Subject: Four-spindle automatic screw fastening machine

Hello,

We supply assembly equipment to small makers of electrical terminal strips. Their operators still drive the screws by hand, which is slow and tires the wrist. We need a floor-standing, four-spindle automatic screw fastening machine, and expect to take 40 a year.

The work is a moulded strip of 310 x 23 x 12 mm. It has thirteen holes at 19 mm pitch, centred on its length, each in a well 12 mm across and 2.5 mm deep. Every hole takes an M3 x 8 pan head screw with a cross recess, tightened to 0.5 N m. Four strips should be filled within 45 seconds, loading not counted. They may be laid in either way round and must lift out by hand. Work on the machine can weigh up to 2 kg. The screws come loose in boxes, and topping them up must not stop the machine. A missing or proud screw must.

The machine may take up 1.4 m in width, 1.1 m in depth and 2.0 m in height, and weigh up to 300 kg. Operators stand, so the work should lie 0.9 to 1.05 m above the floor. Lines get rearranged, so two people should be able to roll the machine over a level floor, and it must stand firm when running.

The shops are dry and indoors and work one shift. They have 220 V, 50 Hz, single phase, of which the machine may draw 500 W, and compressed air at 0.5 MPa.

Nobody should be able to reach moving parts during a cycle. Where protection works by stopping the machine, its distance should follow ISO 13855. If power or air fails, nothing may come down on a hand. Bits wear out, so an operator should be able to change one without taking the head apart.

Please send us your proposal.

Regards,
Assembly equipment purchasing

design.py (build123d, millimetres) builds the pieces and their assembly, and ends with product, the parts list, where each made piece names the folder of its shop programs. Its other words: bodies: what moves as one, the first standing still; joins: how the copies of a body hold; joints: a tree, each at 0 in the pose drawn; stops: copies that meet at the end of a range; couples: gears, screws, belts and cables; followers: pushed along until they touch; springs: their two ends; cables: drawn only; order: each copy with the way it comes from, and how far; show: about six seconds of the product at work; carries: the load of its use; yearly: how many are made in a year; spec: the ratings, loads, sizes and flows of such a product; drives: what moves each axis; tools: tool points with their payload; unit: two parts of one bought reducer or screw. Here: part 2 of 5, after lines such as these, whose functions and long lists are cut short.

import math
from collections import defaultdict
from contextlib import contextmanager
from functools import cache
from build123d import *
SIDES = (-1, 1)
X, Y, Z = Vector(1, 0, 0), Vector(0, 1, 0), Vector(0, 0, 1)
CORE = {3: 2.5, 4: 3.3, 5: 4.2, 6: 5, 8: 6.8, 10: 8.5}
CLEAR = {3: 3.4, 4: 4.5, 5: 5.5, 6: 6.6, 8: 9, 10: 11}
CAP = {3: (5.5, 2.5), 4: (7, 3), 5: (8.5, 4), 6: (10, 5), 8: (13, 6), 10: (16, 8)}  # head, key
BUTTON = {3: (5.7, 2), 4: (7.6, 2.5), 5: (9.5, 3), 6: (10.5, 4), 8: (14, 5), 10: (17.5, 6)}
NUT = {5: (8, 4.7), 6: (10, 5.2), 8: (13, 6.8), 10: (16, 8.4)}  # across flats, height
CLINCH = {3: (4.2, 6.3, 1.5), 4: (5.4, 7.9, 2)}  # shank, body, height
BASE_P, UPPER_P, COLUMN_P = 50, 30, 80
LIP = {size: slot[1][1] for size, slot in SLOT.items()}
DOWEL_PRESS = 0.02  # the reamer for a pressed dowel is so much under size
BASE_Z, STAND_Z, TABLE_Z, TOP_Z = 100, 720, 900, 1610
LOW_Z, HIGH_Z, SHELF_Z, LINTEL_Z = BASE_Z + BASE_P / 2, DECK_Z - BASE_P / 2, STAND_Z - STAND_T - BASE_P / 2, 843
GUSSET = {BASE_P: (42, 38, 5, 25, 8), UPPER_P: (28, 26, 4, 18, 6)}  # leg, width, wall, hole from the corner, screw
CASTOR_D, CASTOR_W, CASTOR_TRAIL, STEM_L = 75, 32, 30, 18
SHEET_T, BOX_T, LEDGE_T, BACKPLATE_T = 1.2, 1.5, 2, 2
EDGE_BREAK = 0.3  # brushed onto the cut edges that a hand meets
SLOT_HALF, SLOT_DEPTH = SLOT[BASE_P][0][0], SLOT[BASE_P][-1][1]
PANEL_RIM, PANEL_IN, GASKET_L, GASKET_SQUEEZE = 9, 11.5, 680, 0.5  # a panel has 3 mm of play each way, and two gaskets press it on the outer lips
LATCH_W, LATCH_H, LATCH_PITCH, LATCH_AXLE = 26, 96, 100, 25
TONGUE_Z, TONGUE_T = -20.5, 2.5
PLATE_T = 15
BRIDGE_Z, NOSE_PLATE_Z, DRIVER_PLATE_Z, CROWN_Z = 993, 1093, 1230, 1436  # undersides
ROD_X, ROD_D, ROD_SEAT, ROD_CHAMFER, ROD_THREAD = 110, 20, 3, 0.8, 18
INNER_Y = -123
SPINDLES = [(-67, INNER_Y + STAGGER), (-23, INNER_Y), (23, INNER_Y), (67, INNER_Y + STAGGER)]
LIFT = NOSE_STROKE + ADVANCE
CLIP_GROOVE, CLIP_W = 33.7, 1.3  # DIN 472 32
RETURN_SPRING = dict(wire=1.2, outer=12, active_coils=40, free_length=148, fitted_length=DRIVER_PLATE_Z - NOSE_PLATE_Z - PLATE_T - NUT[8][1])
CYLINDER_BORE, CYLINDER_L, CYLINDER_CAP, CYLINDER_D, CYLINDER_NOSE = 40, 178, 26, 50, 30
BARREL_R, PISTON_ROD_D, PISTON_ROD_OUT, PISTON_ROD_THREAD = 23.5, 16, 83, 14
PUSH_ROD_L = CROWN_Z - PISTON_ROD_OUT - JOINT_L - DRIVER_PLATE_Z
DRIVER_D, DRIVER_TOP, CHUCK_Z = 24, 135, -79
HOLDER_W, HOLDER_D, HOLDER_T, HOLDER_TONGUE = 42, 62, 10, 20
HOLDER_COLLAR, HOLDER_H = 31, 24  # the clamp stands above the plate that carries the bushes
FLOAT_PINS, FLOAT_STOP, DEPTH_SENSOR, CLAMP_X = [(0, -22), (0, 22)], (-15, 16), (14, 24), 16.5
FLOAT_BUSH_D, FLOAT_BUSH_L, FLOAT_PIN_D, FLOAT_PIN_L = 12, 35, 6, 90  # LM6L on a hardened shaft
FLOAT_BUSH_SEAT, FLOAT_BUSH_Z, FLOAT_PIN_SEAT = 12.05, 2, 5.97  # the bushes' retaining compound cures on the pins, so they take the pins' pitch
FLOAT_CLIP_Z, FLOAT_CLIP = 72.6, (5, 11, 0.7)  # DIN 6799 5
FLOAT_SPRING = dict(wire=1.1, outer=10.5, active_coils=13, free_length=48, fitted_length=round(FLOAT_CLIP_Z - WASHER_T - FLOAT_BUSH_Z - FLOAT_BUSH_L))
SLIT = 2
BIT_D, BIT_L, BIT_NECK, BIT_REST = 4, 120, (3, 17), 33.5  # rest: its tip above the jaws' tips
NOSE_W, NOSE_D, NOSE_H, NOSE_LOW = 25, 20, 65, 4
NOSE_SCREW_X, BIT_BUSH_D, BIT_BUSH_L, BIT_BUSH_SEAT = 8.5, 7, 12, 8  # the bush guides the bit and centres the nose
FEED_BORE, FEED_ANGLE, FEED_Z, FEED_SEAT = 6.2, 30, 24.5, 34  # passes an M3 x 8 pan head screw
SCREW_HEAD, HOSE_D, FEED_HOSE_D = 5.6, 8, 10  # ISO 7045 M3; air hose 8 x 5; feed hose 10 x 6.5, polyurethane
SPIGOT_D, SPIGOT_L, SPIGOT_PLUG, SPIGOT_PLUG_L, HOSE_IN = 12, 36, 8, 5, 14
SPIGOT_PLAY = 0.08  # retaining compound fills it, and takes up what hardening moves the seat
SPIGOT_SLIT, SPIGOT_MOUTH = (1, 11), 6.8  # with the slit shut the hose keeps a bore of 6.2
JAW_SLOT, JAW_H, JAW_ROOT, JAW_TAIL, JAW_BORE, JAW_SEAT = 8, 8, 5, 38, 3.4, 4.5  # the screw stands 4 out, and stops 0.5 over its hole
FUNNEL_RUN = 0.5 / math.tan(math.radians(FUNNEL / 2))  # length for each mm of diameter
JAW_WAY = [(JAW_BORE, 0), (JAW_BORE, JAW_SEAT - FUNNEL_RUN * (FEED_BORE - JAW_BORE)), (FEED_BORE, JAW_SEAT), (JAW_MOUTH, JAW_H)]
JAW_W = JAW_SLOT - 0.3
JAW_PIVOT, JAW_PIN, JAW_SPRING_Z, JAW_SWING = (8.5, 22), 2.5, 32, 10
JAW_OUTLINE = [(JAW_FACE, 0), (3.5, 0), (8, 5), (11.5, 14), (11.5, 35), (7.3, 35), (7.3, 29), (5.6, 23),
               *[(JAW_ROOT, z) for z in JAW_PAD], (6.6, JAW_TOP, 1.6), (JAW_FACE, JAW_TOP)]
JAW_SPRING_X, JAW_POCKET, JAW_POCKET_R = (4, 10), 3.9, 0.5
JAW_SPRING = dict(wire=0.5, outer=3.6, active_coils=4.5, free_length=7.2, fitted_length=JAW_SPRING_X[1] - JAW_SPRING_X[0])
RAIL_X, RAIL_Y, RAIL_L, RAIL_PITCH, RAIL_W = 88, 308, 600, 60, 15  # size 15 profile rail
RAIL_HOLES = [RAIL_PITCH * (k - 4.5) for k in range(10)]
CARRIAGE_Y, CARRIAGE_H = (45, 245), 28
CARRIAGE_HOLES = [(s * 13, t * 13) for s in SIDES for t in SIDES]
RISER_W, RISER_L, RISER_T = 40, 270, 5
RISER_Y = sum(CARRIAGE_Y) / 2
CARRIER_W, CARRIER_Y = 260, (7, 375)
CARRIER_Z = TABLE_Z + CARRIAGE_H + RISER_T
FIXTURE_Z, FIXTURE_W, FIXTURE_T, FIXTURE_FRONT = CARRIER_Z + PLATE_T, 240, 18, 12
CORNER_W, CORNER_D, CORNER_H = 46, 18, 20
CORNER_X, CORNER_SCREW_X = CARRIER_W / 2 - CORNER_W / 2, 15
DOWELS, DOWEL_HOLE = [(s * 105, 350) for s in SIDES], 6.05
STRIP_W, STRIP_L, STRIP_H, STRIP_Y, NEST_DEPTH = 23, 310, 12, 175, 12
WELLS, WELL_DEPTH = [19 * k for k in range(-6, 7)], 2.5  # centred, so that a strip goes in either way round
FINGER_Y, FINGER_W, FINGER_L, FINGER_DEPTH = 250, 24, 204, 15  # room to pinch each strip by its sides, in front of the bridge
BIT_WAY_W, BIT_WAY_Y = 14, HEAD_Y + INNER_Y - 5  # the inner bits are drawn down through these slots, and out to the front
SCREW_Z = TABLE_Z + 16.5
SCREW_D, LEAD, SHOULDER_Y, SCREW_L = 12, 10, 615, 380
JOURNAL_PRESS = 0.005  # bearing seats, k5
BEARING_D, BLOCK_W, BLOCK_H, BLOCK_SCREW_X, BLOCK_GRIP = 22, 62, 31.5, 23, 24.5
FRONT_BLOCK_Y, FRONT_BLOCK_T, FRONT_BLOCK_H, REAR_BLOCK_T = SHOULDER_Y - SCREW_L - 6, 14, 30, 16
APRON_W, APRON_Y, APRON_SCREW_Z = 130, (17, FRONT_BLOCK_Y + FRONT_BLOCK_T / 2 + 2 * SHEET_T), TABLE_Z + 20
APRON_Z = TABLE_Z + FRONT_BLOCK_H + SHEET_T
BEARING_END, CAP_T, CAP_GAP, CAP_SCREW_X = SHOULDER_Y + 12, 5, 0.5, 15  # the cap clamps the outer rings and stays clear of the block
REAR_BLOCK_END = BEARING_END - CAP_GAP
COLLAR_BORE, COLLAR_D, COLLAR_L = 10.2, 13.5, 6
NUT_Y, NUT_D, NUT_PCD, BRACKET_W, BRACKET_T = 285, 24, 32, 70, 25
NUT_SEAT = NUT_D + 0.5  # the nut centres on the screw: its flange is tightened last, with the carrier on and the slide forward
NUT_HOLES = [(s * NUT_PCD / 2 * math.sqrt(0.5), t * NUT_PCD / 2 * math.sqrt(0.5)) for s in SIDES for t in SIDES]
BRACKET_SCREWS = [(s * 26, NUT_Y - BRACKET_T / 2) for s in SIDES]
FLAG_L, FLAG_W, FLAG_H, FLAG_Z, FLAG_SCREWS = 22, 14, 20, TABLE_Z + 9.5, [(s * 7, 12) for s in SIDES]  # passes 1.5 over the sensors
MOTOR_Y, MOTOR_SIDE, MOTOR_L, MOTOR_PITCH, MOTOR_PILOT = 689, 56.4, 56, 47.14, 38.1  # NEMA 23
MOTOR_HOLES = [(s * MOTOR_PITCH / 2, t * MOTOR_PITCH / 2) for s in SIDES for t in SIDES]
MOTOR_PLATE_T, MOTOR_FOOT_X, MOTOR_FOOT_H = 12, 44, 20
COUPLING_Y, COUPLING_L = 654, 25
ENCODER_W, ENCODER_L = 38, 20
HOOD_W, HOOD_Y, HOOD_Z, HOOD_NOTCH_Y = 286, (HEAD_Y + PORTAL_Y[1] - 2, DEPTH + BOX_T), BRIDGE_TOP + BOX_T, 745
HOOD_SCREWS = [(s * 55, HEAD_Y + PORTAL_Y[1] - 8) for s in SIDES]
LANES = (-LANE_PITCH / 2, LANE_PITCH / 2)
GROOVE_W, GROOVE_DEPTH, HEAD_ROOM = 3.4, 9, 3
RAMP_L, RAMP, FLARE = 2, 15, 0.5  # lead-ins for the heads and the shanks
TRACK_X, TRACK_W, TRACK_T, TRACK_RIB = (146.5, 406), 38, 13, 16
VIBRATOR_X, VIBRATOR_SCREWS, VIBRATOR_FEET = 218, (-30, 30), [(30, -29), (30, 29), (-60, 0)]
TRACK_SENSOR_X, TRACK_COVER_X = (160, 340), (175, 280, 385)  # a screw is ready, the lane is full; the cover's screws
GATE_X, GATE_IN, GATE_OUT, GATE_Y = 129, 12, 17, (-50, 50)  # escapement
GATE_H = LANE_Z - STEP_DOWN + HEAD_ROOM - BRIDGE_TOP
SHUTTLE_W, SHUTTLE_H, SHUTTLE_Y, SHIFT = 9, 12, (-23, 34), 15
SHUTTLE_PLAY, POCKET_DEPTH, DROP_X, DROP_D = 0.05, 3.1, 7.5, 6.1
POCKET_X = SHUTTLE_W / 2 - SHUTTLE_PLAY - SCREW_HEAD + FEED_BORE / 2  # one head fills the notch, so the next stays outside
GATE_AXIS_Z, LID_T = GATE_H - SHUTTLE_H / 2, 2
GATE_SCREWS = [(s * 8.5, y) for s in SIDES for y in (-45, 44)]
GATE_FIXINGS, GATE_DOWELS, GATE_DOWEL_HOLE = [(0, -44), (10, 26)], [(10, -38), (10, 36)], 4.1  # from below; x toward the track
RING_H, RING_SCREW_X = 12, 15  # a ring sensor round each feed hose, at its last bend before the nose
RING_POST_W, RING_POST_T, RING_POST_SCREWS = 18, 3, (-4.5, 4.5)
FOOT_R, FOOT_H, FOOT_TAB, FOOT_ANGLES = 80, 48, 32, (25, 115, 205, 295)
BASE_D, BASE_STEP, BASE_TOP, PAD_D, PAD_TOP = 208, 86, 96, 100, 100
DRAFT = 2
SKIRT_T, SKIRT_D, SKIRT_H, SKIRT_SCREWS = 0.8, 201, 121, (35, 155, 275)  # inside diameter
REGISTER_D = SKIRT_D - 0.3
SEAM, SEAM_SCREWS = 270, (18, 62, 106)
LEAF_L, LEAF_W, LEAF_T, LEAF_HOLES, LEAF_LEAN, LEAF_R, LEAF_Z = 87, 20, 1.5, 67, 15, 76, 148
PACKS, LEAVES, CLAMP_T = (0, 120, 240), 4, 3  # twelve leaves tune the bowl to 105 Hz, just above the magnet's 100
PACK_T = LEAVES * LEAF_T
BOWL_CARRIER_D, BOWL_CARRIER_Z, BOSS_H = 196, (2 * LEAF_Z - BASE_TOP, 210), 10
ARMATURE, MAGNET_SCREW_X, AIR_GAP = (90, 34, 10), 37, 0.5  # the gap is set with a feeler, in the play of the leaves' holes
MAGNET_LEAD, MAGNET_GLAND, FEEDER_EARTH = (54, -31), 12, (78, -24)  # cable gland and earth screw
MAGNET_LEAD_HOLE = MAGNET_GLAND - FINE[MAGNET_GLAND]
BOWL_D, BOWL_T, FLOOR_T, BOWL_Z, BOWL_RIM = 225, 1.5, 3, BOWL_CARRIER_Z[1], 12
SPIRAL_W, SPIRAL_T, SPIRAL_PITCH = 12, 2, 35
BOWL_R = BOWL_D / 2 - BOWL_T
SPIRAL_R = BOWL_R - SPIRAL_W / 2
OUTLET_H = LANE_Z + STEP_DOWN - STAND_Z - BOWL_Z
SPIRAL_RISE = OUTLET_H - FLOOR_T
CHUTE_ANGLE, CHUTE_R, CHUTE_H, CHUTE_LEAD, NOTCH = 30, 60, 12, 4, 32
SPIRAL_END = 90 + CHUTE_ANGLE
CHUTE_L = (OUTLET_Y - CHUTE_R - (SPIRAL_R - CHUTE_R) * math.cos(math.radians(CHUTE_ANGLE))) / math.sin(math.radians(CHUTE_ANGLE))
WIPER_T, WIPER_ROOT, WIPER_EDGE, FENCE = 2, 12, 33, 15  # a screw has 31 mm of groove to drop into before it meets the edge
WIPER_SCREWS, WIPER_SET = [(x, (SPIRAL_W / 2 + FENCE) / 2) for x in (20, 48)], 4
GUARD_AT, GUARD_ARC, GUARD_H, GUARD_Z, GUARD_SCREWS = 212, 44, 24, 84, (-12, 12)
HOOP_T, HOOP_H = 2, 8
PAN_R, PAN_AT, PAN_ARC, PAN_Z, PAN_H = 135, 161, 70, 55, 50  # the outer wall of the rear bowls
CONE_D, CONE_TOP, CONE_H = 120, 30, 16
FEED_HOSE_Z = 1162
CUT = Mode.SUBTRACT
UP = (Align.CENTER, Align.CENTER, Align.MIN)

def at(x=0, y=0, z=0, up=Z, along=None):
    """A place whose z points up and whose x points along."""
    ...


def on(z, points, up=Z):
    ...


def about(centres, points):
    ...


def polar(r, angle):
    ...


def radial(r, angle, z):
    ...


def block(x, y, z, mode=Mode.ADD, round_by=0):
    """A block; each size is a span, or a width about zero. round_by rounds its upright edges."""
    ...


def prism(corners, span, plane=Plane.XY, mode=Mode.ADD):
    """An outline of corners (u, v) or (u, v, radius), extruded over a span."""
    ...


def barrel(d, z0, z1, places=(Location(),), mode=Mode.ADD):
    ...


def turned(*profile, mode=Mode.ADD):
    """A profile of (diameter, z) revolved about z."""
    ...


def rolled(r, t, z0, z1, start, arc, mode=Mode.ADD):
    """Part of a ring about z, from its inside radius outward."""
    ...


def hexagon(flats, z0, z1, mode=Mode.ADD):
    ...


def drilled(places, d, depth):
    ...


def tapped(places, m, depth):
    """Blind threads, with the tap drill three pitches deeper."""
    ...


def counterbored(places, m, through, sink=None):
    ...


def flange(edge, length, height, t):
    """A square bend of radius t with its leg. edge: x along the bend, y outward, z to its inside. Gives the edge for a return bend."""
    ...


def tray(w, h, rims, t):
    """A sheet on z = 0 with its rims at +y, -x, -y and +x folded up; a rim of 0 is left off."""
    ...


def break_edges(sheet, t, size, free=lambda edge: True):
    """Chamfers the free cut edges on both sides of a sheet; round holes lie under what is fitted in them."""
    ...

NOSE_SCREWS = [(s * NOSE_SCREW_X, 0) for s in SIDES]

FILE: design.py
def make_ring_sensor_post():
    top = FEED_HOSE_Z - RING_SCREW_X - NOSE_PLATE_Z
    half = [(RING_POST_W / 2, 0), (RING_POST_W / 2, PLATE_T), (5, PLATE_T + 4), (5, top + 6, 3)]
    with BuildPart() as post:
        prism(half + [(-c[0], *c[1:]) for c in half[::-1]], (-RING_POST_T, 0))
        drilled(on(0, [(x, PLATE_T / 2) for x in RING_POST_SCREWS]), CLEAR[4], RING_POST_T)
        drilled([at(0, top)], 4, RING_POST_T)  # tapped
    return post.part


def make_push_rod():
    with BuildPart() as rod:
        Cylinder(ROD_D / 2, PUSH_ROD_L, align=UP)
        chamfer(rod.edges().filter_by(GeomType.CIRCLE), ROD_CHAMFER)
        tapped([at(up=-Z), at(z=PUSH_ROD_L)], 10, ROD_THREAD)
    return rod.part


HOLDER_CLAMP = at(CLAMP_X, -HOLDER_COLLAR / 2, (HOLDER_T + SLIT + HOLDER_H) / 2, -Y)


def make_driver_holder():
    """Only the collar is slit."""
    half = [(HOLDER_TONGUE / 2, -HOLDER_D / 2), (HOLDER_TONGUE / 2, -HOLDER_COLLAR / 2, 3.2), (HOLDER_W / 2, -HOLDER_COLLAR / 2), (HOLDER_W / 2, HOLDER_D / 2)]
    with BuildPart() as holder:
        prism(half + [(-c[0], *c[1:]) for c in half[::-1]], (0, HOLDER_T))
        barrel(HOLDER_COLLAR, HOLDER_T, HOLDER_H)
        block((0, HOLDER_W / 2), HOLDER_COLLAR, (HOLDER_T, HOLDER_H))
        drilled([at(z=HOLDER_H)], DRIVER_D, HOLDER_H)
        drilled(on(HOLDER_T, FLOAT_PINS), FLOAT_BUSH_SEAT, HOLDER_T - FLOAT_BUSH_Z)
        drilled(on(HOLDER_T, FLOAT_PINS), CLEAR[6], HOLDER_T)
        drilled(on(HOLDER_T, [FLOAT_STOP]), CLEAR[5], HOLDER_T)
        block((0, HOLDER_W), HOLDER_D, (HOLDER_T, HOLDER_T + SLIT), CUT)
        block((0, HOLDER_W), SLIT, (HOLDER_T, HOLDER_H), CUT)
        drilled([HOLDER_CLAMP], CLEAR[4], HOLDER_COLLAR / 2)
        drilled([HOLDER_CLAMP], 4, HOLDER_COLLAR - 4)  # tapped
        drilled([HOLDER_CLAMP], CORE[4], HOLDER_COLLAR)
    return holder.part


FEED_WAY = Vector(0, math.sin(math.radians(FEED_ANGLE)), math.cos(math.radians(FEED_ANGLE)))
FEED_MOUTH = at(z=FEED_Z, up=FEED_WAY) * Pos(Z=FEED_SEAT)


def make_nose(stock=0):
    """stock: what is left in the bush's seat for grinding."""
    back, slope, mouth = NOSE_D / 2, math.tan(math.radians(FEED_ANGLE)), FEED_MOUTH.position
    lobe = (FEED_MOUTH * Pos(Y=7)).position
    with BuildPart() as nose:
        prism([(-back, NOSE_LOW), (back, NOSE_LOW), (back, lobe.Z - (lobe.Y - back) / slope, 4.2), (lobe.Y, lobe.Z),
               (back, mouth.Z + (mouth.Y - back) * slope, 4.2), (back, NOSE_H), (-back, NOSE_H)], (-NOSE_W / 2, NOSE_W / 2), Plane.YZ)
        drilled([at(z=NOSE_H)], BIT_D + 0.6, NOSE_H)
        drilled([at(z=NOSE_H)], BIT_BUSH_D - 2 * stock, BIT_BUSH_SEAT)
        barrel(FEED_BORE + 0.3, 0, FEED_Z + 2, mode=CUT)
        drilled([FEED_MOUTH], FEED_BORE, FEED_SEAT)
        drilled([FEED_MOUTH], SPIGOT_PLUG, SPIGOT_PLUG_L + 1)
        block(NOSE_W, JAW_SLOT, (0, JAW_H), CUT)
        for s in SIDES:
            prism([(-JAW_SLOT / 2, 0), (JAW_SLOT / 2, 0), (JAW_SLOT / 2, JAW_TAIL + 1, 3.2), (-JAW_SLOT / 2, JAW_TAIL + 1, 3.2)], sorted((s * JAW_ROOT, s * NOSE_W)), Plane.YZ, CUT)
            drilled([at(s * JAW_ROOT, 0, JAW_SPRING_Z, X * s)], JAW_POCKET, JAW_ROOT - JAW_SPRING_X[0])
            drilled([at(s * JAW_PIVOT[0], -back, JAW_PIVOT[1], -Y)], JAW_PIN - DOWEL_PRESS, NOSE_D)
        tapped(on(NOSE_H, NOSE_SCREWS), 4, 8)
    return nose.part


def make_jaw(stock=0):
    """stock: what is left on each cheek for grinding."""
    width = JAW_W + 2 * stock
    with BuildPart() as jaw:
        prism(JAW_OUTLINE, (-width / 2, width / 2), Plane.XZ)
        turned((0, 0), *JAW_WAY, (0, JAW_H), mode=CUT)  # the screw hangs by its head in the funnel
        drilled([at(JAW_PIVOT[0], width / 2, JAW_PIVOT[1], Y)], JAW_PIN + 0.2, width)
        drilled([at(JAW_ROOT, 0, JAW_SPRING_Z, -X)], JAW_POCKET + JAW_POCKET_R, JAW_SPRING_X[1] - JAW_ROOT)
        fillet(jaw.faces().sort_by_distance((JAW_SPRING_X[1], 0, JAW_SPRING_Z))[0].edges(), JAW_POCKET_R)
    return jaw.part


SPIGOT_OUTSIDE = [(SPIGOT_PLUG - 0.7, -SPIGOT_PLUG_L), (SPIGOT_PLUG - SPIGOT_PLAY, 0.6 - SPIGOT_PLUG_L), (SPIGOT_PLUG - SPIGOT_PLAY, 0), (SPIGOT_D, 0), (SPIGOT_D, SPIGOT_L)]


def make_feed_spigot():
    floor, (slit_w, slit_l) = SPIGOT_L - HOSE_IN, SPIGOT_SLIT
    with BuildPart() as spigot:
        turned(*SPIGOT_OUTSIDE, (FEED_HOSE_D, SPIGOT_L), (FEED_HOSE_D, floor), (SPIGOT_MOUTH, floor),
               (FEED_BORE, floor - FUNNEL_RUN * (SPIGOT_MOUTH - FEED_BORE)), (FEED_BORE, -SPIGOT_PLUG_L))
        with BuildSketch(Plane.YZ):
            with Locations((0, SPIGOT_L)):
                SlotCenterToCenter(2 * slit_l, slit_w, rotation=90)  # lets the clamp close the socket on the hose
        extrude(amount=SPIGOT_D, mode=CUT)
    return spigot.part


# ======================================================================== fixture slide
CARRIAGES = [(s * RAIL_X, y) for s in SIDES for y in CARRIAGE_Y]
CORNER_BOLTS = [(s * CORNER_X + t * CORNER_SCREW_X, CARRIER_Y[0] + CORNER_D / 2) for s in SIDES for t in SIDES]


def make_riser_strip():
    with BuildPart() as strip:
        block(RISER_W, RISER_L, (0, RISER_T), round_by=2)
        drilled(on(RISER_T, about([(0, y - RISER_Y) for y in CARRIAGE_Y], CARRIAGE_HOLES)), 5.2, RISER_T)
    return strip.part


def bit_ways(thickness):
    for x, _ in SPINDLES[1:3]:
        block((x - BIT_WAY_W / 2, x + BIT_WAY_W / 2), (BIT_WAY_Y - BIT_WAY_W / 2, CARRIER_Y[1] + BIT_WAY_W), (0, thickness), CUT, 6.5)


def make_carrier():
    with BuildPart() as carrier:
        block(CARRIER_W, CARRIER_Y, (0, PLATE_T))
        bit_ways(PLATE_T)
        counterbored(on(PLATE_T, about(CARRIAGES, CARRIAGE_HOLES)), 4, PLATE_T, 8.3)
        counterbored(on(PLATE_T, BRACKET_SCREWS), 5, PLATE_T)
        counterbored(on(0, CORNER_BOLTS, -Z), 4, PLATE_T)
        drilled(on(PLATE_T, DOWELS), 6 - DOWEL_PRESS, PLATE_T)
    return carrier.part


STRIPS = [(x, STRIP_Y + y - INNER_Y) for x, y in SPINDLES]


def make_fixture():
    notch_x, notch_y = CARRIER_W / 2 - CORNER_W - 4, CARRIER_Y[0] + CORNER_D
    half = [(notch_x, FIXTURE_FRONT), (notch_x, notch_y, 3.5), (FIXTURE_W / 2, notch_y), (FIXTURE_W / 2, CARRIER_Y[1])]
    with BuildPart() as fixture:
        prism(half + [(-c[0], *c[1:]) for c in half[::-1]], (0, FIXTURE_T))
        with BuildSketch(Plane.XY.offset(FIXTURE_T)):
            with Locations(*STRIPS):
                RectangleRounded(STRIP_W + 0.2, STRIP_L + 0.2, 3.5)
        extrude(amount=-NEST_DEPTH, mode=CUT)
        block(FINGER_L, (FINGER_Y - FINGER_W / 2, FINGER_Y + FINGER_W / 2), (FIXTURE_T - FINGER_DEPTH, FIXTURE_T), CUT, 10)
        bit_ways(FIXTURE_T)
        drilled(on(0, DOWELS, -Z), DOWEL_HOLE, 11)
        tapped([at(s * CORNER_X, notch_y, FIXTURE_T / 2, -Y) for s in SIDES], 5, 15)
    return fixture.part


def make_corner_block():
    with BuildPart() as corner:
        block(CORNER_W, CORNER_D, (0, CORNER_H))
        counterbored([at(0, -CORNER_D / 2, FIXTURE_T / 2, -Y)], 5, CORNER_D)
        tapped(on(0, [(s * CORNER_SCREW_X, 0) for s in SIDES], -Z), 4, 11)
    return corner.part


def bearing_block(width, height, thickness, seat_depth):
    """A block on the table with a bearing seat that opens to the rear; its origin lies on the screw's axis."""
    low = TABLE_Z - SCREW_Z
    prism([(-width / 2, low), (width / 2, low), (width / 2, low + height, 2), (-width / 2, low + height, 2)], (-thickness / 2, thickness / 2), Plane.XZ)
    drilled([at(y=thickness / 2, up=Y)], 18, thickness)
    drilled([at(y=thickness / 2, up=Y)], BEARING_D, seat_depth)
    counterbored(on(low + height, [(s * BLOCK_SCREW_X, 0) for s in SIDES]), 5, height, height - BLOCK_GRIP)


def make_front_bearing_block():
    with BuildPart() as support:
        bearing_block(APRON_W - 2 * SHEET_T, FRONT_BLOCK_H, FRONT_BLOCK_T, 8.5)
        tapped([at(s * (APRON_W / 2 - SHEET_T), 0, APRON_SCREW_Z - SCREW_Z, X * s) for s in SIDES], 4, 9)
    return support.part


def make_rear_bearing_block():
    with BuildPart() as support:
        bearing_block(BLOCK_W, BLOCK_H, REAR_BLOCK_T, REAR_BLOCK_END - SHOULDER_Y)
        drilled([at(s * CAP_SCREW_X, REAR_BLOCK_T / 2, 0, Y) for s in SIDES], 3, REAR_BLOCK_T)  # tapped
    return support.part


def make_bearing_cap():
    with BuildPart() as cap:
        block(40, 28, (0, CAP_T), round_by=3)
        drilled([at(z=CAP_T)], 18, CAP_T)
        drilled(on(CAP_T, [(s * CAP_SCREW_X, 0) for s in SIDES]), CLEAR[3], CAP_T)
    return cap.part


def make_bearing_collar():
    with BuildPart() as collar:
        turned((COLLAR_BORE, 0), (COLLAR_D, 0), (COLLAR_D, COLLAR_L), (COLLAR_BORE, COLLAR_L))
    return collar.part


def make_nut_bracket():
    top = CARRIER_Z - SCREW_Z
    with BuildPart() as bracket:
        block(BRACKET_W, (-BRACKET_T, 0), (TABLE_Z + 1 - SCREW_Z, top))
        drilled([at(up=Y)], NUT_SEAT, BRACKET_T)
        drilled([at(x, 0, z, Y) for x, z in NUT_HOLES], 4, 12)  # tapped
        drilled([at(x, 0, z, Y) for x, z in NUT_HOLES], CORE[4], BRACKET_T)
        tapped(on(top, about([(0, -NUT_Y)], BRACKET_SCREWS)), 5, 13)
        tapped([at(BRACKET_W / 2, y - BRACKET_T / 2, FLAG_Z + z - SCREW_Z, X) for y, z in FLAG_SCREWS], 3, 8)
    return bracket.part


def make_slide_flag():
    """The steel target of the home and limit sensors."""
    with BuildPart() as flag:
        block((2 * BOX_T, FLAG_W), FLAG_L, (0, BOX_T))
        flange(at(2 * BOX_T, along=Y), FLAG_L, FLAG_H, BOX_T)
        drilled([at(BOX_T, y, z, X) for y, z in FLAG_SCREWS], CLEAR[3], BOX_T)
    return flag.part


def make_slide_apron():
    """Fills the room between the rails, so that the carrier's front edge meets no step within reach. Its top is z = 0, its z points down and its y to the front."""
    height = APRON_Z - TABLE_Z
    with BuildPart() as apron:
        tray(APRON_W, APRON_Y[1] - APRON_Y[0], [height, height, 0, height], SHEET_T)
        drilled([at(s * APRON_W / 2, sum(APRON_Y) / 2 - FRONT_BLOCK_Y, APRON_Z - APRON_SCREW_Z, X * s) for s in SIDES], CLEAR[4], SHEET_T)
    return apron.part


def make_slide_hood(edge_break=EDGE_BREAK):
    """Shuts in the carrier's travel, the coupling and the motor behind the portal. Its top is z = 0, its z points down and its y to the front."""
    t, length, middle, wall = BOX_T, HOOD_Y[1] - HOOD_Y[0], sum(HOOD_Y) / 2, HOOD_Z - TABLE_Z - 1
    with BuildPart() as hood:
        tray(HOOD_W, length, [0, wall, HOOD_Z - HIGH_Z + 12, wall], t)
        block(140, (0, length / 2 + 14), (0, t), round_by=4)  # lies on the bridge
        drilled(on(t, [(x, middle - y) for x, y in HOOD_SCREWS]), CLEAR[5], t)
        drilled([at(x, -length / 2, HOOD_Z - HIGH_Z, -Y) for x, _ in HOOD_SCREWS], CLEAR[6] + 1, t)
        block((0, HOOD_W), tuple(middle - HOOD_NOTCH_Y + s * 18 for s in SIDES), (wall - 8, wall), CUT)  # for the cables
        with BuildSketch(Plane.XZ.offset(length / 2)):
            with Locations((0, wall - 35)):
                with GridLocations(60, 12, 3, 5):
                    SlotOverall(50, 4)  # vents
        extrude(amount=-t, mode=CUT)
        break_edges(hood, t, edge_break, lambda edge: edge.bounding_box().min.Z > 3 * t or edge.center().Y > 0)
    return hood.part


def make_motor_plate():
    foot = TABLE_Z - SCREW_Z
    half = [(29, -28.2), (29, foot, 4.2), (52, foot), (52, foot + MOTOR_FOOT_H), (29, foot + MOTOR_FOOT_H, 4.2), (29, 29)]
    with BuildPart() as plate:
        prism(half + [(-c[0], *c[1:]) for c in half[::-1]], (0, MOTOR_PLATE_T))
        drilled([at(z=MOTOR_PLATE_T)], MOTOR_PILOT + 0.1, MOTOR_PLATE_T)
        drilled(on(MOTOR_PLATE_T, MOTOR_HOLES), 4, MOTOR_PLATE_T)  # tapped
        drilled([at(s * MOTOR_FOOT_X, foot + MOTOR_FOOT_H, MOTOR_PLATE_T / 2, Y) for s in SIDES], CLEAR[5], MOTOR_FOOT_H)
    return plate.part


# ======================================================================== tracks and escapements
TRACK_SPAN = tuple(x - VIBRATOR_X for x in TRACK_X)
COVER_SPAN = (TRACK_SPAN[0], TRACK_SPAN[1] - RAMP_L - 1)
TRACK_COVER_SCREWS, TRACK_SENSORS = [(x - VIBRATOR_X, 0) for x in TRACK_COVER_X], [(x - VIBRATOR_X, y) for x in TRACK_SENSOR_X for y in LANES]
TRACK_RAMP = at(TRACK_SPAN[1] - RAMP_L) * Rot(Y=RAMP)


def flare(start, mouth, y, span):
    """Widens a groove along x toward its mouth."""
    half = [(start, GROOVE_W / 2), (mouth, GROOVE_W / 2 + FLARE)]
    prism([(x, y + w) for x, w in half] + [(x, y - w) for x, w in half[::-1]], span, mode=CUT)


def make_track(stock=0):
    """Two lanes, in which the screws hang by their heads from z = 0; x points away from the head. stock: what is left for grinding."""
    with BuildPart() as track:
        block(TRACK_SPAN, TRACK_W, (-TRACK_T - stock, stock))
        block(COVER_SPAN, TRACK_RIB, (0, HEAD_ROOM))
        with Locations(TRACK_RAMP):
            Box(2 * RAMP_L, TRACK_W, RAMP_L, align=(Align.MIN, Align.CENTER, Align.MIN), mode=CUT)
        for y in LANES:
            block(TRACK_SPAN, (y - GROOVE_W / 2, y + GROOVE_W / 2), (-GROOVE_DEPTH, stock), CUT)
            flare(TRACK_SPAN[1] - 6, TRACK_SPAN[1], y, (-GROOVE_DEPTH, stock))
        counterbored(on(HEAD_ROOM, [(x, 0) for x in VIBRATOR_SCREWS]), 4, TRACK_T + HEAD_ROOM + stock)
        tapped(on(HEAD_ROOM, TRACK_COVER_SCREWS), 4, 8)
    return track.part


def make_track_cover():
    with BuildPart() as cover:
        block(COVER_SPAN, TRACK_W - 2, (0, LID_T), round_by=2)
        drilled(on(LID_T, TRACK_COVER_SCREWS), CLEAR[4], LID_T)
        drilled(on(LID_T, TRACK_SENSORS), 4, LID_T)  # tapped M4 x 0.5
    return cover.part


def notches(ends, way, width, z0, z1):
    """Slots that run from their round ends along x, that far and that way."""
    with BuildSketch(Plane.XY.offset(z0)) as plan:
        with Locations(*[(x + way / 2, y) for x, y in ends]):
            SlotCenterToCenter(abs(way), width)
    extrude(plan.sketch, z1 - z0, mode=CUT)


def escapement_body(side):
    """The track comes in from that side."""
    floor, wells = GATE_H - SHUTTLE_H, [(side * DROP_X, y - SHIFT) for y in LANES]
    with BuildPart() as gate:
        block((-side * GATE_IN, side * GATE_OUT), GATE_Y, (0, GATE_H))
        block(SHUTTLE_W, (SHUTTLE_Y[0] - SHIFT, SHUTTLE_Y[1] + 4), (floor, GATE_H), CUT, 3.5)
        notches(wells, -side * DROP_X, FEED_BORE, floor, GATE_H)
        drilled(on(0, wells, -Z), DROP_D, floor)
        drilled(on(0, wells, -Z), SPIGOT_PLUG, SPIGOT_PLUG_L + 0.3)
        for y in LANES:
            block((0, side * GATE_OUT), (y - GROOVE_W / 2, y + GROOVE_W / 2), (floor, GATE_H), CUT)
            flare(side * (GATE_OUT - 4), side * GATE_OUT, y, (floor, GATE_H))
            block((0, side * GATE_OUT), (y - FEED_BORE / 2 - FLARE, y + FEED_BORE / 2 + FLARE), (GATE_H - HEAD_ROOM, GATE_H), CUT)
            drilled([at(-side * GATE_IN, y - SHIFT, GATE_AXIS_Z, X * -side)], 5, GATE_IN - SHUTTLE_W / 2)  # M5 port for the blast
        drilled([at(0, GATE_Y[1], GATE_AXIS_Z, Y)], 8, 16)  # M8 x 1 for the cylinder
        tapped(on(GATE_H, GATE_SCREWS), 3, 7)
        tapped(on(0, [(side * x, y) for x, y in GATE_FIXINGS], -Z), 4, 7)
        drilled(on(0, [(side * x, y) for x, y in GATE_DOWELS], -Z), GATE_DOWEL_HOLE, 8)
    return gate.part


def make_left_escapement_body():
    return escapement_body(-1)


def make_right_escapement_body():
    return escapement_body(1)


def make_shuttle(stock=0):
    """Each screw hangs by its head in a notch. Both faces are recessed, so that it serves either side. stock: what is left for grinding."""
    (front, rear), pockets = SHUTTLE_Y, [(POCKET_X, y) for y in LANES]
    w, h, recess = SHUTTLE_W / 2 - SHUTTLE_PLAY + stock, SHUTTLE_H / 2 - SHUTTLE_PLAY + stock, POCKET_DEPTH + stock
    with BuildPart() as shuttle:
        prism([(s * w, front, 3.6 + 2 * stock) for s in SIDES] + [(w, rear), (-w, rear)], (-h, h))
        notches(pockets, SHUTTLE_W, GROOVE_W + 0.4, -h, h)
        for z in (-h, h - recess):
            notches(pockets, SHUTTLE_W, FEED_BORE, z, z + recess)
        drilled([at(-w, y, 0, -X) for y in LANES], 2, w + POCKET_X)  # lets the blast into the notch
        tapped([at(y=rear, up=Y)], 4, 12)  # turning the rod sets the notches to the lanes
    return shuttle.part


def make_escapement_lid():
    with BuildPart() as lid:
        block((-GATE_IN, GATE_OUT), GATE_Y, LID_T, round_by=1)
        drilled(on(LID_T / 2, GATE_SCREWS), CLEAR[3], LID_T)
    return lid.part


# ======================================================================== bowl feeders (hand 1 feeds clockwise, -1 the other way)
def leaf_place(angle, hand=1):
    """The middle of a spring pack: y up along the leaves, z square to them."""
    lean = math.radians(LEAF_LEAN)
    return Rot(Z=hand * angle) * at(LEAF_R, 0, LEAF_Z, Vector(0, -hand * math.cos(lean), math.sin(lean)), X * hand)


def handed(part):
    with BuildPart() as other:
        mirror(part, Plane.XZ)
    return other.part


@cache
def spring_lug():
    """A lug of the base as cast, with stock on its leaning face."""
    top, lean, draft = LEAF_Z - 22, math.tan(math.radians(LEAF_LEAN)), math.tan(math.radians(DRAFT))
    with BuildPart() as lug:
        for z in (BASE_TOP - 1, top):
            with BuildSketch(Plane.XY.offset(z)):
                front, grow = (z - LEAF_Z) * lean, (top - z) * draft
                with Locations((LEAF_R, front)):
                    Rectangle(LEAF_W + 2 + 2 * grow, 18 + grow - front, align=(Align.CENTER, Align.MIN))
        loft()
    return lug.part


OVER = Pos(Z=LEAF_Z) * Rot(X=180) * Pos(Z=-LEAF_Z)  # turns the lower end of a pack into its upper end
SEAT_END = -LEAF_L / 2 - 0.5


def spring_seats(turn):
    """Mills the three lugs' seats, each with a ledge for the leaves' ends, and taps them."""
    seats = [Rot(Z=a) * turn * leaf_place(0) * Pos(Z=-PACK_T / 2) for a in PACKS]
    with Locations(*[seat * Pos(Y=SEAT_END) for seat in seats]):
        Box(2 * LEAF_W, 30, 5, align=(Align.CENTER, Align.MIN, Align.MIN), mode=CUT)
    tapped([seat * Pos(Y=-LEAF_HOLES / 2) for seat in seats], 8, 16)


@cache
def base_casting(stock=0):
    taper = 2 * math.tan(math.radians(DRAFT))
    with BuildPart() as base:
        turned((0, FOOT_H - stock), (BASE_D + stock * taper, FOOT_H - stock), (BASE_D - (BASE_TOP - FOOT_H) * taper, BASE_TOP),
               (PAD_D, BASE_TOP), (PAD_D - (PAD_TOP + stock - BASE_TOP) * taper, PAD_TOP + stock), (0, PAD_TOP + stock))
        add([Rot(Z=a) * spring_lug() for a in PACKS])
        deck = base.faces().filter_by(Plane.XY).sort_by_distance((0, BASE_D / 2, BASE_TOP))[0]
        fillet([edge for wire in deck.inner_wires() for edge in wire.edges()], 3)
    return base.part


@cache
def make_feeder_base():
    with BuildPart() as base:
        add(base_casting())
        rolled(REGISTER_D / 2, 10, BASE_STEP, BASE_TOP, 0, 360, CUT)  # register for the skirt
        spring_seats(Location())
        tapped(on(FOOT_H, [polar(FOOT_R, a) for a in FOOT_ANGLES], -Z), 8, 15)
        tapped(on(FOOT_H, [FEEDER_EARTH], -Z), 5, 11)
        tapped(on(PAD_TOP, [(s * MAGNET_SCREW_X, 0) for s in SIDES]), 6, 12)
        tapped([radial(REGISTER_D / 2, a, (BASE_STEP + BASE_TOP) / 2) for a in SKIRT_SCREWS], 4, 9)
        drilled(on(BASE_TOP, [MAGNET_LEAD]), MAGNET_LEAD_HOLE, BASE_TOP)
        drilled(on(FOOT_H, [MAGNET_LEAD], -Z), MAGNET_GLAND, 12)  # tapped M12 x 1.5
    return base.part


def make_mirrored_feeder_base():
    return handed(make_feeder_base())


@cache
def carrier_casting(stock=0):
    (low, high), taper = BOWL_CARRIER_Z, 2 * math.tan(math.radians(DRAFT))
    with BuildPart() as carrier:
        turned((0, high + stock), (BOWL_CARRIER_D + (high + stock - low) * taper, high + stock), (BOWL_CARRIER_D, low), (PAD_D, low),
               (PAD_D - (BOSS_H + stock) * taper, low - BOSS_H - stock), (0, low - BOSS_H - stock))
        add([Rot(Z=a) * OVER * spring_lug() for a in PACKS])
        deck = carrier.faces().filter_by(Plane.XY).sort_by_distance((0, BOWL_CARRIER_D / 2, low))[0]
        fillet([edge for wire in deck.inner_wires() for edge in wire.edges()], 3)
    return carrier.part


@cache
def make_bowl_carrier():
    low, high = BOWL_CARRIER_Z
    with BuildPart() as carrier:
        add(carrier_casting())
        spring_seats(OVER)
        drilled([at(z=high)], 10, high - low + BOSS_H)  # tapped
        drilled(on(high, [(s * MAGNET_SCREW_X, 0) for s in SIDES]), 6, high - low + BOSS_H)  # tapped
    return carrier.part


def make_mirrored_bowl_carrier():
    return handed(make_bowl_carrier())


def make_feeder_leaf():
    with BuildPart() as leaf:
        block(LEAF_W, LEAF_L, (0, LEAF_T), round_by=2)
        drilled(on(LEAF_T, [(0, s * LEAF_HOLES / 2) for s in SIDES]), 8.5, LEAF_T)
    return leaf.part

def make_leaf_clamp():
    with BuildPart() as clamp:
        block(LEAF_W, LEAF_L - LEAF_HOLES, (0, CLAMP_T), round_by=2)
        drilled([at(z=CLAMP_T)], 8.5, CLAMP_T)
    return clamp.part


def make_armature():
    with BuildPart() as armature:
        block(*ARMATURE[:2], (0, ARMATURE[2]), round_by=8)
        drilled(on(ARMATURE[2], [(s * MAGNET_SCREW_X, 0) for s in SIDES]), CLEAR[6], ARMATURE[2])
    return armature.part


SEAM_GAP = 0.2  # degrees


def make_skirt():
    """Its seam lies on +x."""
    with BuildPart() as skirt:
        rolled(SKIRT_D / 2, SKIRT_T, 0, SKIRT_H, SEAM_GAP / 2, 360 - SEAM_GAP)
        drilled([radial(SKIRT_D / 2 + 2, a - SEAM, (BASE_TOP - BASE_STEP) / 2) for a in SKIRT_SCREWS], CLEAR[4], 4)
        drilled([radial(SKIRT_D / 2 + 2, -4, z) for z in SEAM_SCREWS], CLEAR[3], 4)
    return skirt.part


STRAP_Z, STRAP_ARC = (BASE_TOP - BASE_STEP + 2, 112), 16


def make_seam_strap():
    with BuildPart() as strap:
        rolled(SKIRT_D / 2 - SHEET_T, SHEET_T, *STRAP_Z, -STRAP_ARC / 2, STRAP_ARC)
        drilled([radial(SKIRT_D / 2 + 1, -4, z) for z in SEAM_SCREWS], 2.3, 4)
    return strap.part


@cache
def make_bowl_wall(edge_break=EDGE_BREAK):
    """Its rim follows the spiral, and drops where the chute leaves."""
    low, high = OUTLET_H - CHUTE_H, OUTLET_H + BOWL_RIM
    rim = [(BOWL_T / 2 - edge_break, 0), (BOWL_T / 2 + 2, -2 - edge_break)] if edge_break else [(BOWL_T / 2 + 2, 0)]
    half = [*rim, (BOWL_T / 2 + 2, 2 * (high - low))]  # of what is cut away above the rim, from the middle of the wall
    with BuildPart() as wall:
        rolled(BOWL_R, BOWL_T, 0, high + 1, SPIRAL_END + SEAM_GAP, 360 - SEAM_GAP)
        rolled(BOWL_R - 2, 6, low, high + 2, SPIRAL_END - NOTCH, NOTCH + SEAM_GAP / 2, CUT)
        for k in range(4):
            arc, rise = (360 - NOTCH) / 4, (high - low) / 4
            turn = Rot(Z=SPIRAL_END - NOTCH - k * arc) * Pos(Z=low + k * rise)
            with BuildSketch(Plane(turn * Plane.XZ.location)) as cutter:
                with Locations((BOWL_R + BOWL_T / 2, 0)):
                    Polygon(*half, *[(-x, z) for x, z in half[::-1]], align=None)
            sweep(cutter.sketch, turn * Edge.make_helix(rise * 360 / arc, rise, BOWL_R, lefthand=True), is_frenet=True, mode=CUT)
        drilled([radial(BOWL_D / 2 + 1, GUARD_AT + a, GUARD_Z + 8) for a in GUARD_SCREWS], CLEAR[3], 4)
    return wall.part


def make_mirrored_bowl_wall(edge_break=EDGE_BREAK):
    return handed(make_bowl_wall(edge_break))


FLOOR_NOTCH = 360 * SPIRAL_T / SPIRAL_PITCH + 1


def make_bowl_floor():
    """The spiral starts flush in the notch at +x."""
    with BuildPart() as floor:
        Cylinder(BOWL_R, FLOOR_T)
        rolled(BOWL_R - SPIRAL_W - 0.2, 2 * SPIRAL_W, -FLOOR_T, FLOOR_T, -FLOOR_NOTCH, FLOOR_NOTCH + SEAM_GAP, CUT)
        drilled([at(z=FLOOR_T / 2)], CLEAR[10], FLOOR_T)
    return floor.part


@cache
def make_spiral():
    path = Edge.make_helix(SPIRAL_PITCH, SPIRAL_RISE, SPIRAL_R, lefthand=True)
    with BuildPart() as spiral:
        with BuildSketch(Plane(path @ 0, x_dir=X, z_dir=path % 0)):
            Rectangle(SPIRAL_W, SPIRAL_T)
        sweep(path=path, is_frenet=True)
    return spiral.part


def make_mirrored_spiral():
    return handed(make_spiral())


def chute_band(width, start, angle=CHUTE_ANGLE):
    """A band along the chute's middle line: straight along x, then bent toward the track."""
    with BuildSketch() as band:
        with Locations((CHUTE_L, -CHUTE_R)):
            Circle(CHUTE_R + width / 2)
            Circle(CHUTE_R - width / 2, mode=CUT)
            Polygon((0, 0), polar(2 * CHUTE_R, 90 - angle), (0, 2 * CHUTE_R), align=None, mode=Mode.INTERSECT)
        with Locations((start, 0)):
            Rectangle(CHUTE_L - start, width, align=(Align.MIN, Align.CENTER))
    return band.sketch


FENCE_END = [(CHUTE_L, 0), (CHUTE_L, SPIRAL_W / 2), (CHUTE_L - 5, SPIRAL_W / 2, 7), (CHUTE_L - 14, FENCE)]


@cache
def make_chute():
    with BuildPart() as chute:
        extrude(chute_band(SPIRAL_W, 0), -CHUTE_H)
        prism([(0, 0), *FENCE_END, (0, FENCE)], (-CHUTE_H, 0))
        block((0, FENCE_END[-1][0]), (SPIRAL_W / 2, FENCE), (0, HEAD_ROOM))  # fence, which carries the wiper
        extrude(chute_band(GROOVE_W, CHUTE_LEAD), -GROOVE_DEPTH, mode=CUT)  # the shanks drop in here
        drilled([at(CHUTE_LEAD)], GROOVE_W, GROOVE_DEPTH)
        tapped(on(HEAD_ROOM, WIPER_SCREWS), 3, 8)
    return chute.part


def make_mirrored_chute():
    return handed(make_chute())


def make_wiper():
    """Its edge, at 45 degrees, turns lying screws back into the bowl."""
    edge = [(WIPER_EDGE, SPIRAL_W / 2), (WIPER_EDGE + SPIRAL_W, -SPIRAL_W / 2)]
    with BuildPart() as wiper:
        extrude(chute_band(SPIRAL_W, edge[1][0], CHUTE_ANGLE - 2), WIPER_T / 2, both=True)
        prism([(WIPER_ROOT, SPIRAL_W / 2), *edge, *FENCE_END, (WIPER_ROOT, FENCE, 2)], (-WIPER_T / 2, WIPER_T / 2))
        with BuildSketch():
            with Locations(*WIPER_SCREWS):
                SlotCenterToCenter(WIPER_SET, CLEAR[3])
        extrude(amount=WIPER_T, both=True, mode=CUT)
    return wiper.part


def make_rim_guard():
    with BuildPart() as guard:
        rolled(BOWL_D / 2, BOWL_T, 0, GUARD_H, -GUARD_ARC / 2, GUARD_ARC)
        drilled([radial(BOWL_D / 2 + 3, a, 8) for a in GUARD_SCREWS], CLEAR[3], 4)
    return guard.part


def make_bowl_hoop():
    """Stiffens the bowl's lower edge."""
    with BuildPart() as hoop:
        rolled(BOWL_D / 2, HOOP_T, 0, HOOP_H, SEAM_GAP / 2, 360 - SEAM_GAP)
    return hoop.part


def make_pan_floor():
    """With its wall it catches the screws that jump the rim."""
    with BuildPart() as floor:
        rolled(BOWL_D / 2, PAN_R - BOWL_D / 2, 0, BOWL_T, -PAN_ARC / 2, PAN_ARC)
    return floor.part


def make_pan_wall():
    with BuildPart() as wall:
        rolled(PAN_R, BOWL_T, 0, PAN_H, -PAN_ARC / 2, PAN_ARC)
    return wall.part


CONE_OUTSIDE = [(CONE_TOP, CONE_H), (CONE_D, 2), (CONE_D, 0)]


def make_bowl_cone():
    with BuildPart() as cone:
        turned((CLEAR[10], CONE_H), *CONE_OUTSIDE, (CLEAR[10], 0))
    return cone.part


# ======================================================================== standard parts
def make_cap_screw(m, length):
    head, key = CAP[m]
    with BuildPart() as screw:
        turned((0, -length), (0.8 * m, -length), (m, 0.1 * m - length), (m, 0), (head, 0), (head, m), (0, m))
        hexagon(key, 0.45 * m, m, CUT)
    return screw.part


def make_button_screw(m, length):
    head, key = BUTTON[m]
    with BuildPart() as screw:
        turned((0, -length), (m, -length), (m, 0), (head, 0), (0.92 * head, 0.2 * m), (0.42 * head, 0.55 * m), (0, 0.55 * m))
        hexagon(key, 0.2 * m, m, CUT)
    return screw.part


def make_hexagon_bolt(m, length):
    with BuildPart() as bolt:
        barrel(m, -length, 0)
        hexagon(NUT[m][0], 0, 0.66 * m)
    return bolt.part


def make_set_screw(m, length):
    with BuildPart() as screw:
        turned((0, -length), (0.8 * m, -length), (m, 0.1 * m - length), (m, 0), (0, 0))
        hexagon(m / 2, -m / 2, 0, CUT)
    return screw.part


def make_tapping_screw():
    with BuildPart() as screw:
        turned((0, -6.5), (0.6, -6.5), (2.9, -4.2), (2.9, 0), (5.5, 0), (5.5, 1.4), (3.6, 2.4), (0, 2.4))
        block(3, 0.7, (1, 3), CUT)
        block(0.7, 3, (1, 3), CUT)
    return screw.part


def make_nut(m, flats, height):
    with BuildPart() as nut:
        hexagon(flats, 0, height)
        barrel(m, 0, height, mode=CUT)
    return nut.part


def make_lock_nut():
    with BuildPart() as nut:
        hexagon(5.5, 0, 2.4)
        turned((0, 2.4), (5.2, 2.4), (4.4, 4), (0, 4))
        barrel(3, 0, 4, mode=CUT)
    return nut.part


def make_clinch_nut(m):
    shank, d, height = CLINCH[m]
    with BuildPart() as nut:
        turned((m, -0.9), (shank, -0.9), (shank, 0), (d, 0), (d, height), (m, height))
    return nut.part


def make_ring(bore, d, length):
    with BuildPart() as ring:
        turned((bore, 0), (d, 0), (d, length), (bore, length))
    return ring.part


def make_dowel(d, length):
    with BuildPart() as pin:
        Cylinder(d / 2, length, align=UP)
        chamfer(pin.edges().filter_by(GeomType.CIRCLE), d / 10)
    return pin.part


def coil(spring):
    return make_ring(spring["outer"] - 2 * spring["wire"], spring["outer"], spring["fitted_length"])


def make_return_spring():
    return coil(RETURN_SPRING)


def make_float_spring():
    return coil(FLOAT_SPRING)


def make_jaw_spring():
    return coil(JAW_SPRING)


HAMMER = {BASE_P: (19.5, 9.8, 6, 2.5, 2.5), UPPER_P: (16, 7.8, 4.2, 1.8, 1.6), COLUMN_P: (19, 7.8, 5, 2.5, 2.2)}  # length, width, thickness, bevel, neck


def make_hammer_nut(size, m):
    length, width, thick, bevel, neck = HAMMER[size]
    with BuildPart() as nut:
        turned((m, -thick), (length - 2 * bevel, -thick), (length, bevel - thick), (length, 0), (width, 0), (width, neck), (m, neck))
        block(width, 2 * length, 4 * thick, Mode.INTERSECT)
    return nut.part


def make_gusset(size):
    leg, width, wall, hole, m = GUSSET[size]
    with BuildPart() as gusset:
        prism([(0, 0), (leg, 0), (leg, wall), (wall, leg), (0, leg)], (-width / 2, width / 2), Plane.XZ)
        block((wall, leg), width - 2 * wall + 2, (wall, leg), CUT)
        drilled([at(hole, 0, wall), at(wall, 0, hole, X)], CLEAR[m], wall)
    return gusset.part


def make_float_pin():
    groove, _, width = FLOAT_CLIP
    with BuildPart() as pin:
        barrel(FLOAT_PIN_D, -PLATE_T, FLOAT_PIN_L - PLATE_T)
        chamfer(pin.edges().filter_by(GeomType.CIRCLE), 0.4)
        rolled(groove / 2, 1, FLOAT_CLIP_Z, FLOAT_CLIP_Z + width, 0, 360, CUT)
    return pin.part


def make_e_clip(groove, d, t):
    with BuildPart() as clip:
        turned((groove, 0), (d, 0), (d, t), (groove, t))
        block((0, d), 0.82 * groove, (0, t), CUT)
    return clip.part


def make_panel_gasket():
    """x = 0 lies on the sheet, and y points into the slot."""
    width, lip = 2 * SLOT_HALF - SHEET_T, LIP[BASE_P]
    with BuildPart() as gasket:
        prism([(-GASKET_SQUEEZE, 0), (width, 0), (width, lip), (width + 0.8, lip), (width - 1, lip + 2.5), (-GASKET_SQUEEZE, lip + 2.5)], (-GASKET_L / 2, GASKET_L / 2))
        block((1.5, width - 2), (1.5, lip + 3), GASKET_L, CUT)
    return gasket.part


CORD_D, CORD_CLIP = 6, at(0, 13, 4, X)


def make_cord_clip():
    with BuildPart() as clip:
        block(10, (-6, CORD_CLIP.position.Y), (0, 2))
        barrel(CORD_D + 2, -5, 5, [CORD_CLIP])
        barrel(CORD_D, -5, 5, [CORD_CLIP], CUT)
        drilled([at(z=2)], CLEAR[5], 2)
    return clip.part


def make_circlip():
    with BuildPart() as clip:
        rolled(13.8, CLIP_GROOVE / 2 - 13.8, 0, 1.2, 20, 320)
    return clip.part


def make_grommet(hole, bore, rim, t):
    with BuildPart() as grommet:
        turned((bore, 2), (rim, 2), (rim, 0), (hole, 0), (hole, -t), (rim, -t), (rim, -t - 2), (bore, -t - 2))
    return grommet.part


def make_mains_gland():
    with BuildPart() as gland:
        turned((9, -8), (16, -8), (16, 5.5), (21.2, 5.5), (21.2, 19), (15.2, 25), (9, 25))
        hexagon(19, 0, 3.5)
        barrel(9, -8, 25, mode=CUT)
    return gland.part


def make_magnet_gland():
    with BuildPart() as gland:
        turned((0, -8), (MAGNET_GLAND, -8), (MAGNET_GLAND, 5.5), (16.7, 5.5), (16.7, 16), (12, 22), (0, 22))
        hexagon(15, 0, 3.5)
        barrel(6.5, -8, 22, mode=CUT)
    return gland.part


def make_mains_plug():
    with BuildPart() as plug:
        block((0, 45), 34, (0, 24), round_by=8)
        for y, z in ((-8, 8), (8, 8), (0, 17)):
            block((45, 63), (y - 0.75, y + 0.75), (z - 3, z + 3))
    return plug.part


# ======================================================================== bought units: frame
CASTOR_AXLE = at(CASTOR_TRAIL, 0, CASTOR_D / 2 - BASE_Z, Y)


def make_castor_fork():
    axle, cheek = CASTOR_D / 2 - BASE_Z, CASTOR_W / 2 + 4.5
    with BuildPart() as fork:
        prism([(-15, -8), (20, -8), (CASTOR_TRAIL + 11, axle - 10, 8), (CASTOR_TRAIL - 8, axle - 10, 8)], (-cheek, cheek), Plane.XZ)
        block(200, CASTOR_W + 4, (-BASE_Z, -11), CUT)
        barrel(44, -8, 0)
        barrel(10, 0, STEM_L)
        barrel(8, -cheek - 3, cheek + 3, [CASTOR_AXLE])
    return fork.part


def make_castor_wheel():
    with BuildPart() as wheel:
        barrel(CASTOR_D, -CASTOR_W / 2, CASTOR_W / 2, [CASTOR_AXLE])
        chamfer(wheel.edges().filter_by(GeomType.CIRCLE), 3)
        barrel(18, -CASTOR_W / 2 - 1.8, CASTOR_W / 2 + 1.8, [CASTOR_AXLE])
        barrel(8.2, -CASTOR_W, CASTOR_W, [CASTOR_AXLE], CUT)
    return wheel.part


def make_levelling_foot():
    with BuildPart() as foot:
        turned((0, -BASE_Z), (60, -BASE_Z), (60, 6 - BASE_Z), (22, 20 - BASE_Z), (10, 20 - BASE_Z), (10, STEM_L), (0, STEM_L))
        hexagon(14, 20 - BASE_Z, 28 - BASE_Z)
    return foot.part


def make_latch_body():
    with BuildPart() as latch:
        block(LATCH_W, LATCH_H, (0, 5), round_by=2)
        block(9, LATCH_PITCH + 9, (0, 5), round_by=4)
        block(20, 87, (-18, 0))
        block(18, (-42, 38), (1, 5), CUT)
        drilled([at(0, LATCH_AXLE, 5)], 8.2, 30)
        drilled(on(0, [(0, s * LATCH_PITCH / 2) for s in SIDES], -Z), 3, 4.5)
    return latch.part


def make_latch_handle():
    with BuildPart() as handle:
        block(17, (-65, 11), (5.05, 9), round_by=3)
        barrel(8.1, TONGUE_Z, 6)
        barrel(14, TONGUE_Z, -18.05)
        block(5.6, 5.6, (TONGUE_Z - TONGUE_T + 0.2, TONGUE_Z))
        drilled([at(z=TONGUE_Z - TONGUE_T, up=-Z)], 4, 10)
    return handle.part


def make_latch_tongue():
    """It stands in the post's slot."""
    with BuildPart() as tongue:
        block((-54, 9), 16, (-TONGUE_T, 0), round_by=3)
        block(5.6, 5.6, (-TONGUE_T, 0), CUT)
    return tongue.part


# ======================================================================== bought units: slide
def make_guide_rail():
    with BuildPart() as rail:
        block(RAIL_W, RAIL_L, (0, RAIL_W))
        for s in SIDES:
            block((s * 5.5, s * RAIL_W), RAIL_L, (7, 11), CUT)
        drilled(on(RAIL_W, [(0, y) for y in RAIL_HOLES]), 4.5, RAIL_W)
        drilled(on(RAIL_W, [(0, y) for y in RAIL_HOLES]), 7.5, 5.3)
    return rail.part


def rail_way():
    half = [(7.55, 0), (7.55, 7.05), (5.55, 7.05), (5.55, 10.95), (7.55, 10.95), (7.55, 15.05)]
    prism(half + [(-x, z) for x, z in half[::-1]], (-40, 40), Plane.XZ, CUT)


def make_carriage():
    with BuildPart() as carriage:
        block(34, 39.4, (4.3, CARRIAGE_H))
        rail_way()
        drilled(on(CARRIAGE_H, CARRIAGE_HOLES), 4, 5.5)
    return carriage.part


def make_carriage_seals():
    with BuildPart() as seals:
        for s in SIDES:
            block(33, (s * 19.7, s * 30.7), (4.5, CARRIAGE_H - 1))
        barrel(6, 0, 5, [at(0, -30.7, 21, -Y)])  # grease nipple
        rail_way()
    return seals.part


def make_ball_screw():
    with BuildPart() as screw:
        turned((0, -48), (8, -48), (8, -33), (10, -33), (10, 0), (SCREW_D, 0), (SCREW_D, SCREW_L), (0, SCREW_L))
        barrel(10 + JOURNAL_PRESS, SHOULDER_Y - BEARING_END, 0)
        barrel(8 + JOURNAL_PRESS, SCREW_L, SCREW_L + 10)
        block(8, (3.5, 5), (-48, -34), CUT)
    return screw.part


def make_ball_nut():
    with BuildPart() as nut:
        turned((SCREW_D, -10), (40, -10), (40, 0), (NUT_D - 0.03, 0), (NUT_D - 0.03, 30), (SCREW_D, 30))
        block(50, 30, 100, Mode.INTERSECT)
        drilled(on(0, NUT_HOLES), 4.5, 10)
    return nut.part


COUPLING_SCREWS = [at(0, 8.5, z, Y) for z in (4.5, COUPLING_L - 4.5)]


def make_coupling():
    with BuildPart() as coupling:
        turned((8, 0), (19, 0), (19, COUPLING_L), (8, COUPLING_L))
        for k in range(4):
            block(20, (-2, 10) if k % 2 else (-10, 2), (9.2 + 2 * k, 9.8 + 2 * k), CUT)
        barrel(4, -6, 2, COUPLING_SCREWS, CUT)
    return coupling.part


def motor_length(z0, z1):
    block(MOTOR_SIDE, MOTOR_SIDE, (z0, z1))
    with Locations(*on(z0, MOTOR_HOLES)):
        Box(10, 10, z1 - z0, align=UP, mode=CUT)


def make_motor_caps():
    with BuildPart() as caps:
        block(MOTOR_SIDE, MOTOR_SIDE, (-5, 0), round_by=4)
        barrel(MOTOR_PILOT, 0, 1.6)
        drilled([at(z=1.6)], 8.2, 5.6)
        drilled(on(0, MOTOR_HOLES), 5.1, 5)
        motor_length(-MOTOR_L, 14 - MOTOR_L)
    return caps.part


def make_motor_stator():
    with BuildPart() as stator:
        motor_length(14 - MOTOR_L, -5)
    return stator.part


def make_motor_encoder():
    with BuildPart() as encoder:
        block(ENCODER_W, ENCODER_W, (-MOTOR_L - ENCODER_L, -MOTOR_L), round_by=6)
    return encoder.part


def make_motor_shaft():
    with BuildPart() as shaft:
        barrel(8, -3.8, 21)
        block(8, (3.5, 5), (6, 21), CUT)
    return shaft.part


def make_workpiece():
    with BuildPart() as strip:
        block(STRIP_W, STRIP_L, (0, STRIP_H), round_by=3.5)
        wells = on(STRIP_H, [(0, y) for y in WELLS])
        drilled(wells, 12, WELL_DEPTH)
        drilled(wells, 2.5, STRIP_H)
    return strip.part


# ======================================================================== bought units: air
G18, G18_PITCH = 9.73, 0.907  # G1/8
CYLINDER_PORTS = [at(1 - CYLINDER_D / 2, 0, z, -X) for z in (16, CYLINDER_L - 16)]


def make_cylinder_caps():
    """The lift cylinder stands on its shoulder at z = 0, rod downward."""
    top = CYLINDER_L
    with BuildPart() as caps:
        turned((PISTON_ROD_D + 0.2, -23), (CYLINDER_NOSE, -23), (CYLINDER_NOSE, 0), (CYLINDER_D, 0), (CYLINDER_D, CYLINDER_CAP), (PISTON_ROD_D + 0.2, CYLINDER_CAP))
        turned((0, top - CYLINDER_CAP), (CYLINDER_D, top - CYLINDER_CAP), (CYLINDER_D, top - 1), (CYLINDER_D - 2, top), (27, top), (27, top + 22), (0, top + 22))
        block((-CYLINDER_D, 1 - CYLINDER_D / 2), CYLINDER_D, (0, top), CUT)
        drilled(CYLINDER_PORTS, G18, 8)
    return caps.part


def make_cylinder_barrel():
    with BuildPart() as tube:
        rolled(CYLINDER_BORE / 2, BARREL_R - CYLINDER_BORE / 2, CYLINDER_CAP, CYLINDER_L - CYLINDER_CAP, 0, 360)
    return tube.part


def make_piston_rod():
    with BuildPart() as rod:
        barrel(CYLINDER_BORE - 0.2, CYLINDER_CAP + LIFT, CYLINDER_L - CYLINDER_CAP)
        barrel(PISTON_ROD_D, -PISTON_ROD_OUT, CYLINDER_CAP + LIFT)
        barrel(12, -PISTON_ROD_OUT - PISTON_ROD_THREAD, -PISTON_ROD_OUT)
    return rod.part
